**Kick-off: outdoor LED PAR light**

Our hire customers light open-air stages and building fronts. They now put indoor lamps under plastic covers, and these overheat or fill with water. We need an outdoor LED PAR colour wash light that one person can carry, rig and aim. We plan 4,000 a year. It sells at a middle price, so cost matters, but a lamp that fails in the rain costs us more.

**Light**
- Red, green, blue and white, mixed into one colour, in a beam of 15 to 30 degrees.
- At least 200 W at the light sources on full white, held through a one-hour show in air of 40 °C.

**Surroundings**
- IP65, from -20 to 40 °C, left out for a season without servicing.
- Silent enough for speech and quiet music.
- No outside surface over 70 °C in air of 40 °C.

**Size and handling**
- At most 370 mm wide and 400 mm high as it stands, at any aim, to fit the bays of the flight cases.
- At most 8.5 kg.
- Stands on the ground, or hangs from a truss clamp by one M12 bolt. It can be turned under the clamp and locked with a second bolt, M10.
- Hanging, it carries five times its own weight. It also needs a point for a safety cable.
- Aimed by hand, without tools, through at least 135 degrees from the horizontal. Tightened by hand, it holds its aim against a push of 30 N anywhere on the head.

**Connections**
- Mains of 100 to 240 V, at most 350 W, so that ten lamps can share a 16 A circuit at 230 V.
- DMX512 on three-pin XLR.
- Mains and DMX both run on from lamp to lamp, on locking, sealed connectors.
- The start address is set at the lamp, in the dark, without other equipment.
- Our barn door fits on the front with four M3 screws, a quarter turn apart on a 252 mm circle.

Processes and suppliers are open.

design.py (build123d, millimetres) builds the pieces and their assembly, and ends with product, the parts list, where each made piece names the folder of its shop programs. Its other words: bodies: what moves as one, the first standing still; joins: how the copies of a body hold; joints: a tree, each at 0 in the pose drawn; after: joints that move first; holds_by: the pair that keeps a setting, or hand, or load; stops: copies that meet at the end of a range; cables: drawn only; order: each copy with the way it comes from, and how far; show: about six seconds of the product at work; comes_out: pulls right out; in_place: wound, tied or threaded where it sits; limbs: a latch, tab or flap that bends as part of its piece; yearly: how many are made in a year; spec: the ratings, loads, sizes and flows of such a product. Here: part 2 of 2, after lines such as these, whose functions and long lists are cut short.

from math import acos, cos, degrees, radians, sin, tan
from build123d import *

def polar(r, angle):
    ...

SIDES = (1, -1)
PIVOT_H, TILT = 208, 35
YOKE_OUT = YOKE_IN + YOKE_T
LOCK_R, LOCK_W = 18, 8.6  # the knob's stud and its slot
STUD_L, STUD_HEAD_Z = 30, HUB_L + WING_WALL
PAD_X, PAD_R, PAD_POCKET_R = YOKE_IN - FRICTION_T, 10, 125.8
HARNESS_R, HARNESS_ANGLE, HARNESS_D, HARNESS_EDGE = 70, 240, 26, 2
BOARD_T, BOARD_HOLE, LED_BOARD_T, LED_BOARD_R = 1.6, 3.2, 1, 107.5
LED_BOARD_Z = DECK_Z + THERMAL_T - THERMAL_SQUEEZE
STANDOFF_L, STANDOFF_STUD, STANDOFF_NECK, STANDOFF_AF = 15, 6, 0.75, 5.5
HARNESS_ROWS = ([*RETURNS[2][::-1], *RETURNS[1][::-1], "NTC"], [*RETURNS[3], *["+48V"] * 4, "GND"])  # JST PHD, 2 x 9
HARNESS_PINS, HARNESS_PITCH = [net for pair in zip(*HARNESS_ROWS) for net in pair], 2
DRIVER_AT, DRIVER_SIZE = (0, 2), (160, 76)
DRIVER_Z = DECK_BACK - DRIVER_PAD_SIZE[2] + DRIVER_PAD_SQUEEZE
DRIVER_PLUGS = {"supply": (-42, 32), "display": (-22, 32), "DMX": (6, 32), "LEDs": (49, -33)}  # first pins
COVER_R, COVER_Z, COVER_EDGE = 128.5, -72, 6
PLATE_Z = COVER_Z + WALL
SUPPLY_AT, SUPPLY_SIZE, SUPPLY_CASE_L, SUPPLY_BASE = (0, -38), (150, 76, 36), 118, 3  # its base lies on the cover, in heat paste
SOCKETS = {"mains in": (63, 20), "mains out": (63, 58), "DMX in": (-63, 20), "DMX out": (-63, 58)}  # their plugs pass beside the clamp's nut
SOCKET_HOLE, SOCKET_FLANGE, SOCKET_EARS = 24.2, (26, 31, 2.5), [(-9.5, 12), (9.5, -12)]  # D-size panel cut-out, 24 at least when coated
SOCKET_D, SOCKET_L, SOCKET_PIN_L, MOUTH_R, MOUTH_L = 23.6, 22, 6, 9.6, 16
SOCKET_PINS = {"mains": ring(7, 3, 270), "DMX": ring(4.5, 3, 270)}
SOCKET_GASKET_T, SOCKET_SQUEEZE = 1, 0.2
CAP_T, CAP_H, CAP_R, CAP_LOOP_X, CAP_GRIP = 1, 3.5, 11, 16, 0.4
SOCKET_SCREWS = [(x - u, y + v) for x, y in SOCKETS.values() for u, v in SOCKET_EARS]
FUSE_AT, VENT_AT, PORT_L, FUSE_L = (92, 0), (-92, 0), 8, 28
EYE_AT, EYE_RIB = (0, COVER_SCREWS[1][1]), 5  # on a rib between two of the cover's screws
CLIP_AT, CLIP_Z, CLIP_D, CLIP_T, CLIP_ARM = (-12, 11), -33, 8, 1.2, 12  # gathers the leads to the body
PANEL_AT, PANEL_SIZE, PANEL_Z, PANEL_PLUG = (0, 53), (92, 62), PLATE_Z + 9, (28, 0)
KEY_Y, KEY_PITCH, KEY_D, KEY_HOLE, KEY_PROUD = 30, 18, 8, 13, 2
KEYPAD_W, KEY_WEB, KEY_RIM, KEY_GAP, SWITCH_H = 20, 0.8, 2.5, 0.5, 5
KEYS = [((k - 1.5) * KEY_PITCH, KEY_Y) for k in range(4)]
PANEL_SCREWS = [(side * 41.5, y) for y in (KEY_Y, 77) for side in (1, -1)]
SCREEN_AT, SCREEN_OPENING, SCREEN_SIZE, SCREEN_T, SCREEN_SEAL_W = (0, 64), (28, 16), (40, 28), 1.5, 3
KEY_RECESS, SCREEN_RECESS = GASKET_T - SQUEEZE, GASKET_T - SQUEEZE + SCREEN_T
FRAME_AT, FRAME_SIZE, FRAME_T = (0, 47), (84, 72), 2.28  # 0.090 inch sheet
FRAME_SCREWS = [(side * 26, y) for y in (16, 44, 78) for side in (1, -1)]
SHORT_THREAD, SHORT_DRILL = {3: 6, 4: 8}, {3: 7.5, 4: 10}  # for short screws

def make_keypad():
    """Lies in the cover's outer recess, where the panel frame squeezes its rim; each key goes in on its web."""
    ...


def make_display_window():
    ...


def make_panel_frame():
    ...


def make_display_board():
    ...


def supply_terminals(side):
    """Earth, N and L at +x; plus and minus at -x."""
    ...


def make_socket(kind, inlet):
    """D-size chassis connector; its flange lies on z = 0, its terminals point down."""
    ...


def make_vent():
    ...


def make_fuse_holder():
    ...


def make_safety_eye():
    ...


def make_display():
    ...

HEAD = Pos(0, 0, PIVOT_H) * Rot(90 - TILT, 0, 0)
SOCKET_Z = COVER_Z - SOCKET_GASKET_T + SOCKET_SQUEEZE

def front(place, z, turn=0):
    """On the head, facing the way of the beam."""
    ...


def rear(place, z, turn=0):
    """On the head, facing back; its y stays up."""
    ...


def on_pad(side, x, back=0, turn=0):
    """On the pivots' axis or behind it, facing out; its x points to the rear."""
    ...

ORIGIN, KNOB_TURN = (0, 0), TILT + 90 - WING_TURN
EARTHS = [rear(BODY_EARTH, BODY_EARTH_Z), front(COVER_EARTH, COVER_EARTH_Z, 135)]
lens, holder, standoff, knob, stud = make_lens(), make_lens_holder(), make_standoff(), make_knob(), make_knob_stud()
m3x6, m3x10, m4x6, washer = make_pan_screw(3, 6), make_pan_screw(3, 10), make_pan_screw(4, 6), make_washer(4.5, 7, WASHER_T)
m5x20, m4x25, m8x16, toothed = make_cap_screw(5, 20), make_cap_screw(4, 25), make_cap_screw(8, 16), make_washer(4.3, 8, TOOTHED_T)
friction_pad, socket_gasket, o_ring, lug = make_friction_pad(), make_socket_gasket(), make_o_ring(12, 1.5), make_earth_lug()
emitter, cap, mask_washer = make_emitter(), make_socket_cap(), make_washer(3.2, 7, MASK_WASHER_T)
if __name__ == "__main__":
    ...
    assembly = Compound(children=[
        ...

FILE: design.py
        rear(SCREEN_AT, COVER_Z + SCREEN_T) * make_display_window(),  # Display window-1
        rear((0, KEY_Y), COVER_Z + KEY_RECESS) * make_keypad(),  # Keypad-1
        rear(FRAME_AT, COVER_Z) * make_panel_frame(),  # Panel frame-1
        *[rear(p, COVER_Z - FRAME_T) * m3x6 for p in FRAME_SCREWS],  # Frame screw

        rear(PANEL_AT, PANEL_Z + BOARD_T) * make_display_board(),  # Display board-1
        rear(SCREEN_AT, PANEL_Z) * make_display(),  # Display-1
        *[front(p, PANEL_Z + BOARD_T) * m3x6 for p in PANEL_SCREWS],  # Panel screw
        *[rear(p, COVER_Z + SOCKET_SQUEEZE / 2) * socket_gasket for p in SOCKETS.values()],  # Socket gasket
        rear(SOCKETS["mains in"], SOCKET_Z) * make_socket("mains", inlet=True),  # Mains inlet-1
        rear(SOCKETS["mains out"], SOCKET_Z) * make_socket("mains", inlet=False),  # Mains outlet-1
        rear(SOCKETS["DMX in"], SOCKET_Z) * make_socket("DMX", inlet=True),  # DMX inlet-1
        rear(SOCKETS["DMX out"], SOCKET_Z) * make_socket("DMX", inlet=False),  # DMX outlet-1
        *[rear(p, SOCKET_Z - SOCKET_FLANGE[2], 180 * (p[0] > 0)) * cap for p in SOCKETS.values()],  # Socket cap
        *[rear(p, SOCKET_Z - SOCKET_FLANGE[2] - CAP_T) * m3x10 for p in SOCKET_SCREWS],  # Socket screw
        rear(FUSE_AT, COVER_Z) * make_fuse_holder(),  # Fuse holder-1
        rear(VENT_AT, COVER_Z) * make_vent(),  # Vent-1
        *[rear(p, COVER_Z - 1.15 / 2) * o_ring for p in (FUSE_AT, VENT_AT)],  # O-ring
        rear(EYE_AT, COVER_Z) * make_safety_eye(),  # Safety eye-1
        *[on_pad(side, PAD_X) * friction_pad for side in SIDES],  # Friction pad
        *[on_pad(side, YOKE_OUT) * m8x16 for side in SIDES],  # Pivot screw
        *[on_pad(side, YOKE_OUT, LOCK_R, KNOB_TURN) * knob for side in SIDES],  # Knob
        *[on_pad(side, YOKE_OUT + STUD_HEAD_Z, LOCK_R, KNOB_TURN) * stud for side in SIDES],  # Knob stud
    ])


def made(name, material, finish):
    return {name: {"folder": name.lower().replace(" ", "_"), "material": material, "finish": finish}}


def bought(name, unit, material=None, finish=None, grams=None, threads=None):
    facts = {"bought": unit, "material": material, "finish": finish, "grams": grams, "threads": threads}
    return {name: {key: value for key, value in facts.items() if value}}


def thread(male, d, pitch, start, end):
    return {"male": male, "d": d, "pitch": pitch, "from": [0, 0, start], "to": [0, 0, end]}


def copies(name, count):
    return [f"{name}-{k + 1}" for k in range(count)]


def world(x, y, z):
    return list((HEAD * Pos(x, y, z)).position)


def way(x, y, z):
    return list((Rot(90 - TILT, 0, 0) * Pos(x, y, z)).position)


def put(names, direction, travel):
    return {"put": names, "from": way(*direction), "travel": travel}


def wire(colour, d, start, leaves, end, arrives, *by):
    """Inside the head; by: (place, direction) on the way."""
    stations = [(start, leaves), *by, (end, arrives)]
    return {"d": d, "finish": f"{colour} plastic", "through": [["head", world(*p), way(*v)] for p, v in stations]}


def socket_pin(name, k):
    x, y = SOCKET_PINS[name.split()[0]][k]
    return SOCKETS[name][0] - x, SOCKETS[name][1] + y, SOCKET_Z + SOCKET_L + SOCKET_PIN_L


def supply_terminal(side, k):
    x, y, z = supply_terminals(side)[k]
    return x, SUPPLY_AT[1] + y, PLATE_Z + z - 1


def driver_plug(name, along=0, up=0):
    x, y = DRIVER_PLUGS[name]
    return DRIVER_AT[0] - x - along, DRIVER_AT[1] + y + up, DRIVER_Z - BOARD_T - PLUG_H


def led_lead(row, k):
    """From the plug under the LED board, through the deck and round the driver board's edge."""
    pin = Vector(polar(HARNESS_R + (0.5 - row) * HARNESS_PITCH, HARNESS_ANGLE)) + Vector(polar((k - 4) * HARNESS_PITCH, HARNESS_ANGLE + 90))
    start, end = pin + (0, 0, LED_BOARD_Z - PLUG_H), driver_plug("LEDs", -k * HARNESS_PITCH, row * HARNESS_PITCH)
    colour = {"+48V": "orange", "NTC": "yellow", "GND": "black"}.get(HARNESS_ROWS[row][k], HARNESS_ROWS[row][k][:-1])
    return wire(colour, 1.4, start, BACK, end, AHEAD, (((pin.X + end[0]) / 2, (pin.Y + end[1]) / 2, end[2] - 9 - 3 * row), UPWARD))


def loom(colour, d, start, end, across, up, *by):
    """From the cover to the body: through the clip, then in a loop that is too short to reach the seal or the posts."""
    x, y, z = CLIP_AT[0] + CLIP_ARM + across, CLIP_AT[1], CLIP_Z + CLIP_T + CLIP_D / 2 + up
    return wire(colour, d, start, AHEAD, end, AHEAD, *by, ((x, y + 6, z), DOWNWARD), ((x, y - 6, z), DOWNWARD), ((12, x - 25, z + 3), RIGHT), ((24 - x, 0, z + 8), UPWARD))


AHEAD, BACK, RIGHT, LEFT, UPWARD, DOWNWARD = (0, 0, 1), (0, 0, -1), (1, 0, 0), (-1, 0, 0), (0, 1, 0), (0, -1, 0)
EARTH, NEUTRAL, LIVE, PLUG_H, LUG_L = 0, 1, 2, 7, 11.5
FUSE_TABS = [(FUSE_AT[0] + x, FUSE_AT[1], COVER_Z + FUSE_L + 5) for x in (-3, 3)]
BODY_LUG, COVER_LUG = (tuple((HEAD.inverse() * place * Pos(LUG_L, 0, 2)).position) for place in EARTHS)
# The mains leads stay on the cover and have no slack; the plugs on the wires' ends are left off
WIRING = [
    *[wire(colour, 2.8, socket_pin("mains in", k), AHEAD, socket_pin("mains out", k), BACK) for k, colour in enumerate(("green", "blue", "brown"))],
    wire("brown", 2.4, socket_pin("mains in", LIVE), AHEAD, FUSE_TABS[0], BACK),
    wire("brown", 2.4, FUSE_TABS[1], AHEAD, supply_terminal(1, 2), BACK, ((80, -16, -30), (-1, -1, 0))),
    wire("blue", 2.4, socket_pin("mains in", NEUTRAL), AHEAD, supply_terminal(1, 1), BACK, ((65, -4, -35), DOWNWARD)),
    wire("green", 2.8, socket_pin("mains in", EARTH), AHEAD, COVER_LUG, (1, -1, 0)),
    wire("green", 2.4, COVER_LUG, (-1, 1, 0), supply_terminal(1, 0), BACK, ((73, -24, -40), DOWNWARD)),
    loom("green", 2.4, socket_pin("mains out", EARTH), BODY_LUG, 2.7, -0.6, ((30, 42, -29), LEFT)),
    *[loom(colour, 2.4, supply_terminal(-1, k), driver_plug("supply", 4 * k), *at, ((-66 + 3 * k, -10, -29 + 3 * k), UPWARD), ((-20, 26, -29 + 3 * k), RIGHT))
      for k, (colour, at) in enumerate((("black", (-2.3, -1.5)), ("red", (0.2, -2.7))))],
    *[wire(colour, 1.5, socket_pin("DMX in", k), AHEAD, socket_pin("DMX out", k), BACK) for k, colour in enumerate(("black", "white", "red"))],
    *[loom(colour, 1.5, socket_pin("DMX in", k), driver_plug("DMX", 2.5 * k), *polar(3.1, 180 - 29 * k), ((-24, 30 + 2 * k, -30), RIGHT))
      for k, colour in enumerate(("black", "white", "red"))],
    loom("grey", 4, (-PANEL_PLUG[0], PANEL_AT[1] + PANEL_PLUG[1] + 9, PANEL_Z + BOARD_T + PLUG_H), driver_plug("display", 9), 0.7, 1.7),  # eight cores
    *[led_lead(row, k) for row in (0, 1) for k in range(len(HARNESS_ROWS[row]))]]
BLACK, STEEL = "#1d1e20 paint", "stainless steel"
PLUG_THREAD = [thread(True, 12, 1.5, 0, -PORT_L)]
COUNTS = {"Emitter": 30, "Board screw": 5, "Standoff": 13, "Mask washer": 13, "Mask screw": 13, "Lens holder": 30, "Lens": 30, "Bezel washer": 8, "Bezel screw": 8,
          "Supply screw": 4, "Driver screw": 8, "Toothed washer": 2, "Earth lug": 2, "Earth screw": 2, "Sealing washer": 8, "Cover screw": 8, "Panel screw": 4,
          "Frame screw": 6, "Socket gasket": 4, "Socket cap": 4, "Socket screw": 8, "O-ring": 2, "Friction pad": 2, "Pivot screw": 2}
PIECES = {
    **made("Yoke", "mild steel S235", "#303134 paint"),
    **made("Body", "aluminium A380", BLACK),
    **made("Bezel", "aluminium A380", BLACK),
    **made("Rear cover", "aluminium A380", BLACK),
    **made("Mask", "aluminium 5052-H32", "#262424 paint"),
    **made("Panel frame", "aluminium 5052-H32", BLACK),
    **made("Lens", "PC", "clear"),
    **made("Lens holder", "PC", "white plastic"),
    **made("Knob", "PA6-GF30", "#232528 plastic"),
    **made("Friction pad", "PA6", "#d9dde0 plastic"),

    **made("Window gasket", "silicone", "black rubber"),
    **made("Display gasket", "silicone", "black rubber"),
    **made("Socket gasket", "silicone", "black rubber"),
    **made("Thermal pad", "silicone", "grey rubber"),  # a ceramic-filled grade of 3 W/mK
    **made("Driver pad", "silicone", "grey rubber"),  # a soft gap filler of 1.5 W/mK
    **made("Keypad", "silicone", "grey rubber"),
    **made("Display window", "PC", "clear"),
    **made("LED board", "FR4", "black plastic"),
    **made("Driver board", "FR4", "green plastic"),
    **made("Display board", "FR4", "green plastic"),
    **bought("Window", "toughened glass disc 232 x 4", "glass", "clear", 420),
    **bought("Emitter", "RGBW power LED 10 W, four dies of 1 A, ceramic 5050 with a neutral heat pad, 3.5 K/W", "ceramic", "white plastic", 0.1),
    **bought("Power supply", "enclosed power supply 100-240 V to 48 V 300 W, 150 x 76 x 36, baseplate type, with overload and heat cut-out", "aluminium", "aluminium", 700),
    **bought("Display", "OLED display module 0.96 inch, 128 x 64, I2C, 5 V 0.1 W", "FR4", "black plastic", 4),

    **bought("Mains inlet", "locking mains chassis connector, inlet, D size, 3 poles, 250 V 16 A, IP65", "PA6-GF30 V0", "black plastic", 22),
    **bought("Mains outlet", "locking mains chassis connector, outlet, D size, 3 poles, 250 V 16 A, IP65", "PA6-GF30 V0", "black plastic", 22),
    **bought("DMX inlet", "XLR chassis connector, male, D size, 3 pins, IP65", "PA6-GF30", "black plastic", 18),
    **bought("DMX outlet", "XLR chassis connector, female, D size, 3 pins, IP65", "PA6-GF30", "black plastic", 18),
    **bought("Socket cap", "tethered sealing cap for D-size chassis connectors, IP65", "rubber EPDM", "black rubber", 3),
    **bought("Cable clip", "nylon P-clip 8 mm, 10 wide, M4, black", "PA6", "black plastic", 0.8),
    **bought("Fuse holder", "panel fuse holder M12 x 1.5, IP67, with fuse 5 x 20 T5A 250 V", "PBT-GF30 V0", "black plastic", 9, PLUG_THREAD),
    **bought("Vent", "membrane breather vent M12 x 1.5, IP68", "PA6", "black plastic", 3, PLUG_THREAD),
    **bought("Safety eye", "eye bolt DIN580 M8, 140 kg, stainless A2", "stainless steel 304", STEEL, 47, [thread(True, 8, 1.25, 0, -13)]),
    **bought("Standoff", "male-female hexagon standoff M3 x 15 + 6, 5.5 across flats, brass", "brass", "brass", 3.34,
             [thread(True, 3, 0.5, -STANDOFF_NECK, -STANDOFF_STUD), thread(False, 3, 0.5, STANDOFF_L, STANDOFF_L - SHORT_THREAD[3])]),
    **bought("Earth lug", "crimp ring terminal M4, bare, 1-2.5 mm2", "copper, tinned", "tin", 0.8),
    **bought("Toothed washer", "toothed lock washer DIN6798 A M4", "stainless steel 304", STEEL, 0.1),
    **bought("O-ring", "ORING 12x1.5", "silicone"),
    **bought("Rear gasket", "ORING 218x3.5", "silicone"),  # stretched 1% over the pilot, so that it stays in its groove
    **bought("Mask washer", "ISO7089 M3", "stainless steel 304", STEEL),
    **bought("Bezel washer", "ISO7089 M5", "stainless steel 304", STEEL),
    **bought("Sealing washer", "bonded seal M4, 4.5 x 7 x 1, stainless with a nitrile lip", "stainless steel 304", STEEL, 0.15),
    **{name: {"bought": screw, "material": "stainless steel 304", "finish": STEEL} for name, screw in {
        "Mask screw": "ISO7045 M3x6", "Panel screw": "ISO7045 M3x6", "Frame screw": "ISO7045 M3x6", "Driver screw": "ISO7045 M3x8", "Socket screw": "ISO7045 M3x10",
        "Board screw": "ISO7045 M3x6", "Earth screw": "ISO7045 M4x6", "Clip screw": "ISO7045 M4x8",
        "Supply screw": "ISO7045 M4x8", "Bezel screw": "ISO4762 M5x20", "Cover screw": "ISO4762 M4x25", "Pivot screw": "ISO4762 M8x16", "Knob stud": "ISO4017 M8x30"}.items()},
}
every = lambda name: copies(name, COUNTS.get(name, 1))
LOOSE = {"right knob": 90, "left knob": 90}

product = {
    "name": "Outdoor LED PAR wash light, 30 x 10 W RGBW",
    "yearly": 4000,
    "pieces": PIECES,
    "bodies": {"stand": ["Yoke-1"],
               "head": [copy for name in PIECES if name not in ("Yoke", "Knob", "Knob stud") for copy in every(name)],
               "right knob": ["Knob-1", "Knob stud-1"],
               "left knob": ["Knob-2", "Knob stud-2"]},
    "joins": [["Knob-1", "Knob stud-1", "overmould"], ["Knob-2", "Knob stud-2", "overmould"],
              ["Pivot screw-1", "Body-1", "glue"], ["Pivot screw-2", "Body-1", "glue"],  # thread locker, as on the screws inside; set to a light drag
              ["Driver pad-1", "Body-1", "glue"],  # by its adhesive face
              ["Display-1", "Display board-1", "solder"], *[[copy, "LED board-1", "solder"] for copy in every("Emitter")]],
    "joints": [{"name": "tilt", "type": "hinge", "on": "stand", "moves": "head", "at": [0, 0, PIVOT_H], "axis": [-1, 0, 0], "range": [-TILT, 180 - TILT],
                "after": LOOSE, "holds_by": ["Knob-1", "Yoke-1"]},  # both knobs squeeze their arms against the friction pads
               *[{"name": name, "type": "screw", "on": "head", "moves": name, "at": world(side * YOKE_OUT, 0, -LOCK_R), "axis": [side, 0, 0], "pitch": 1.25,
                  "range": [0, 9 * 360], "comes_out": True} for name, side in zip(LOOSE, SIDES)]],
    "stops": [{"joint": "tilt", "at": end, "between": ["Knob stud-1", "Yoke-1"]} for end in (-TILT, 180 - TILT)],
    # each key goes straight in on its web, 0.5 to its switch and 0.25 more to close it
    "limbs": [{"name": f"key {k + 1}", "of": "Keypad-1", "box": [[x - 4.5, -4.5, -6], [x + 4.5, 4.5, 6]], "at": [x, KEY_HOLE / 2, KEY_WEB / 2], "axis": [1, 0, 0], "range": [0, 7]}
              for k, (x, _) in enumerate(KEYS)],
    "cables": WIRING,
    "spec": {"volts": 230, "watts": 300, "ip": 65, "grams": 8100, "mates": [["Bezel-1", "M3"]]},  # 300 W until the thermistor turns it down
    "order": [
        {"put": ["Body-1"]},
        {"group": "engine", "steps": [{"put": ["LED board-1"]}, put(every("Emitter"), AHEAD, 10)]},
        *[put(names, AHEAD, 60) for names in (["Thermal pad-1"], ["@engine"])],
        *[put(every(name), AHEAD, 60) for name in ("Board screw", "Standoff", "Lens holder", "Lens", "Mask", "Mask washer", "Mask screw")],
        {"group": "window", "steps": [{"put": ["Window-1"]}, {"put": ["Window gasket-1"], "in_place": "opened"}]},  # stretched over the glass's edge
        put(["@window"], AHEAD, 30),
        put(["Bezel-1"], AHEAD, 40),
        *[put(every(name), BACK, 110) for name in ("Bezel washer", "Bezel screw", "Driver pad", "Driver board", "Driver screw")],
        *[put([f"{name}-1"], BACK, 70) for name in ("Toothed washer", "Earth lug", "Earth screw")],
        {"group": "panel", "steps": [{"put": ["Display board-1"]}, put(["Display-1"], BACK, 20)]},
        {"group": "back", "steps": [
            {"put": ["Rear cover-1"]},
            *[put(every(name), BACK, 50) for name in ("Display gasket", "Display window", "Keypad", "Panel frame", "Frame screw", "O-ring", "Fuse holder", "Vent", "Safety eye",
                                                      "Socket gasket", "Mains inlet", "Mains outlet", "DMX inlet", "DMX outlet", "Socket cap", "Socket screw")],
            put(["@panel"], AHEAD, 50),
            *[put(every(name), AHEAD, 50) for name in ("Panel screw", "Power supply", "Supply screw", "Cable clip", "Clip screw", "Rear gasket")],
            *[put([f"{name}-2"], AHEAD, 50) for name in ("Toothed washer", "Earth lug", "Earth screw")]]},
        put(["@back"], BACK, 60),
        put(every("Sealing washer"), BACK, 20),
        put(every("Cover screw"), BACK, 40),
        put(["Friction pad-1"], RIGHT, 20),
        put(["Friction pad-2"], LEFT, 20),
        {"put": ["Yoke-1"], "from": [0, 0, -1], "travel": 170},
        put(["Pivot screw-1"], RIGHT, 30),
        put(["Pivot screw-2"], LEFT, 30),
        # each knob comes out of its mould with the stud in it
        {"group": "right", "steps": [{"put": ["Knob stud-1"]}, put(["Knob-1"], RIGHT, 30)]},
        {"group": "left", "steps": [{"put": ["Knob stud-2"]}, put(["Knob-2"], LEFT, 30)]},
        put(["@right"], RIGHT, 30),
        put(["@left"], LEFT, 30)],
    "show": [{"light": True, "seconds": 0.5}, {"move": {knob: 180 for knob in LOOSE}, "seconds": 0.8}, {"move": {"tilt": -30}, "seconds": 1},
             {"move": {"tilt": 70}, "seconds": 1.8}, {"move": {"tilt": 0}, "seconds": 1.2}, {"move": {knob: 0 for knob in LOOSE}, "seconds": 0.8}],
}
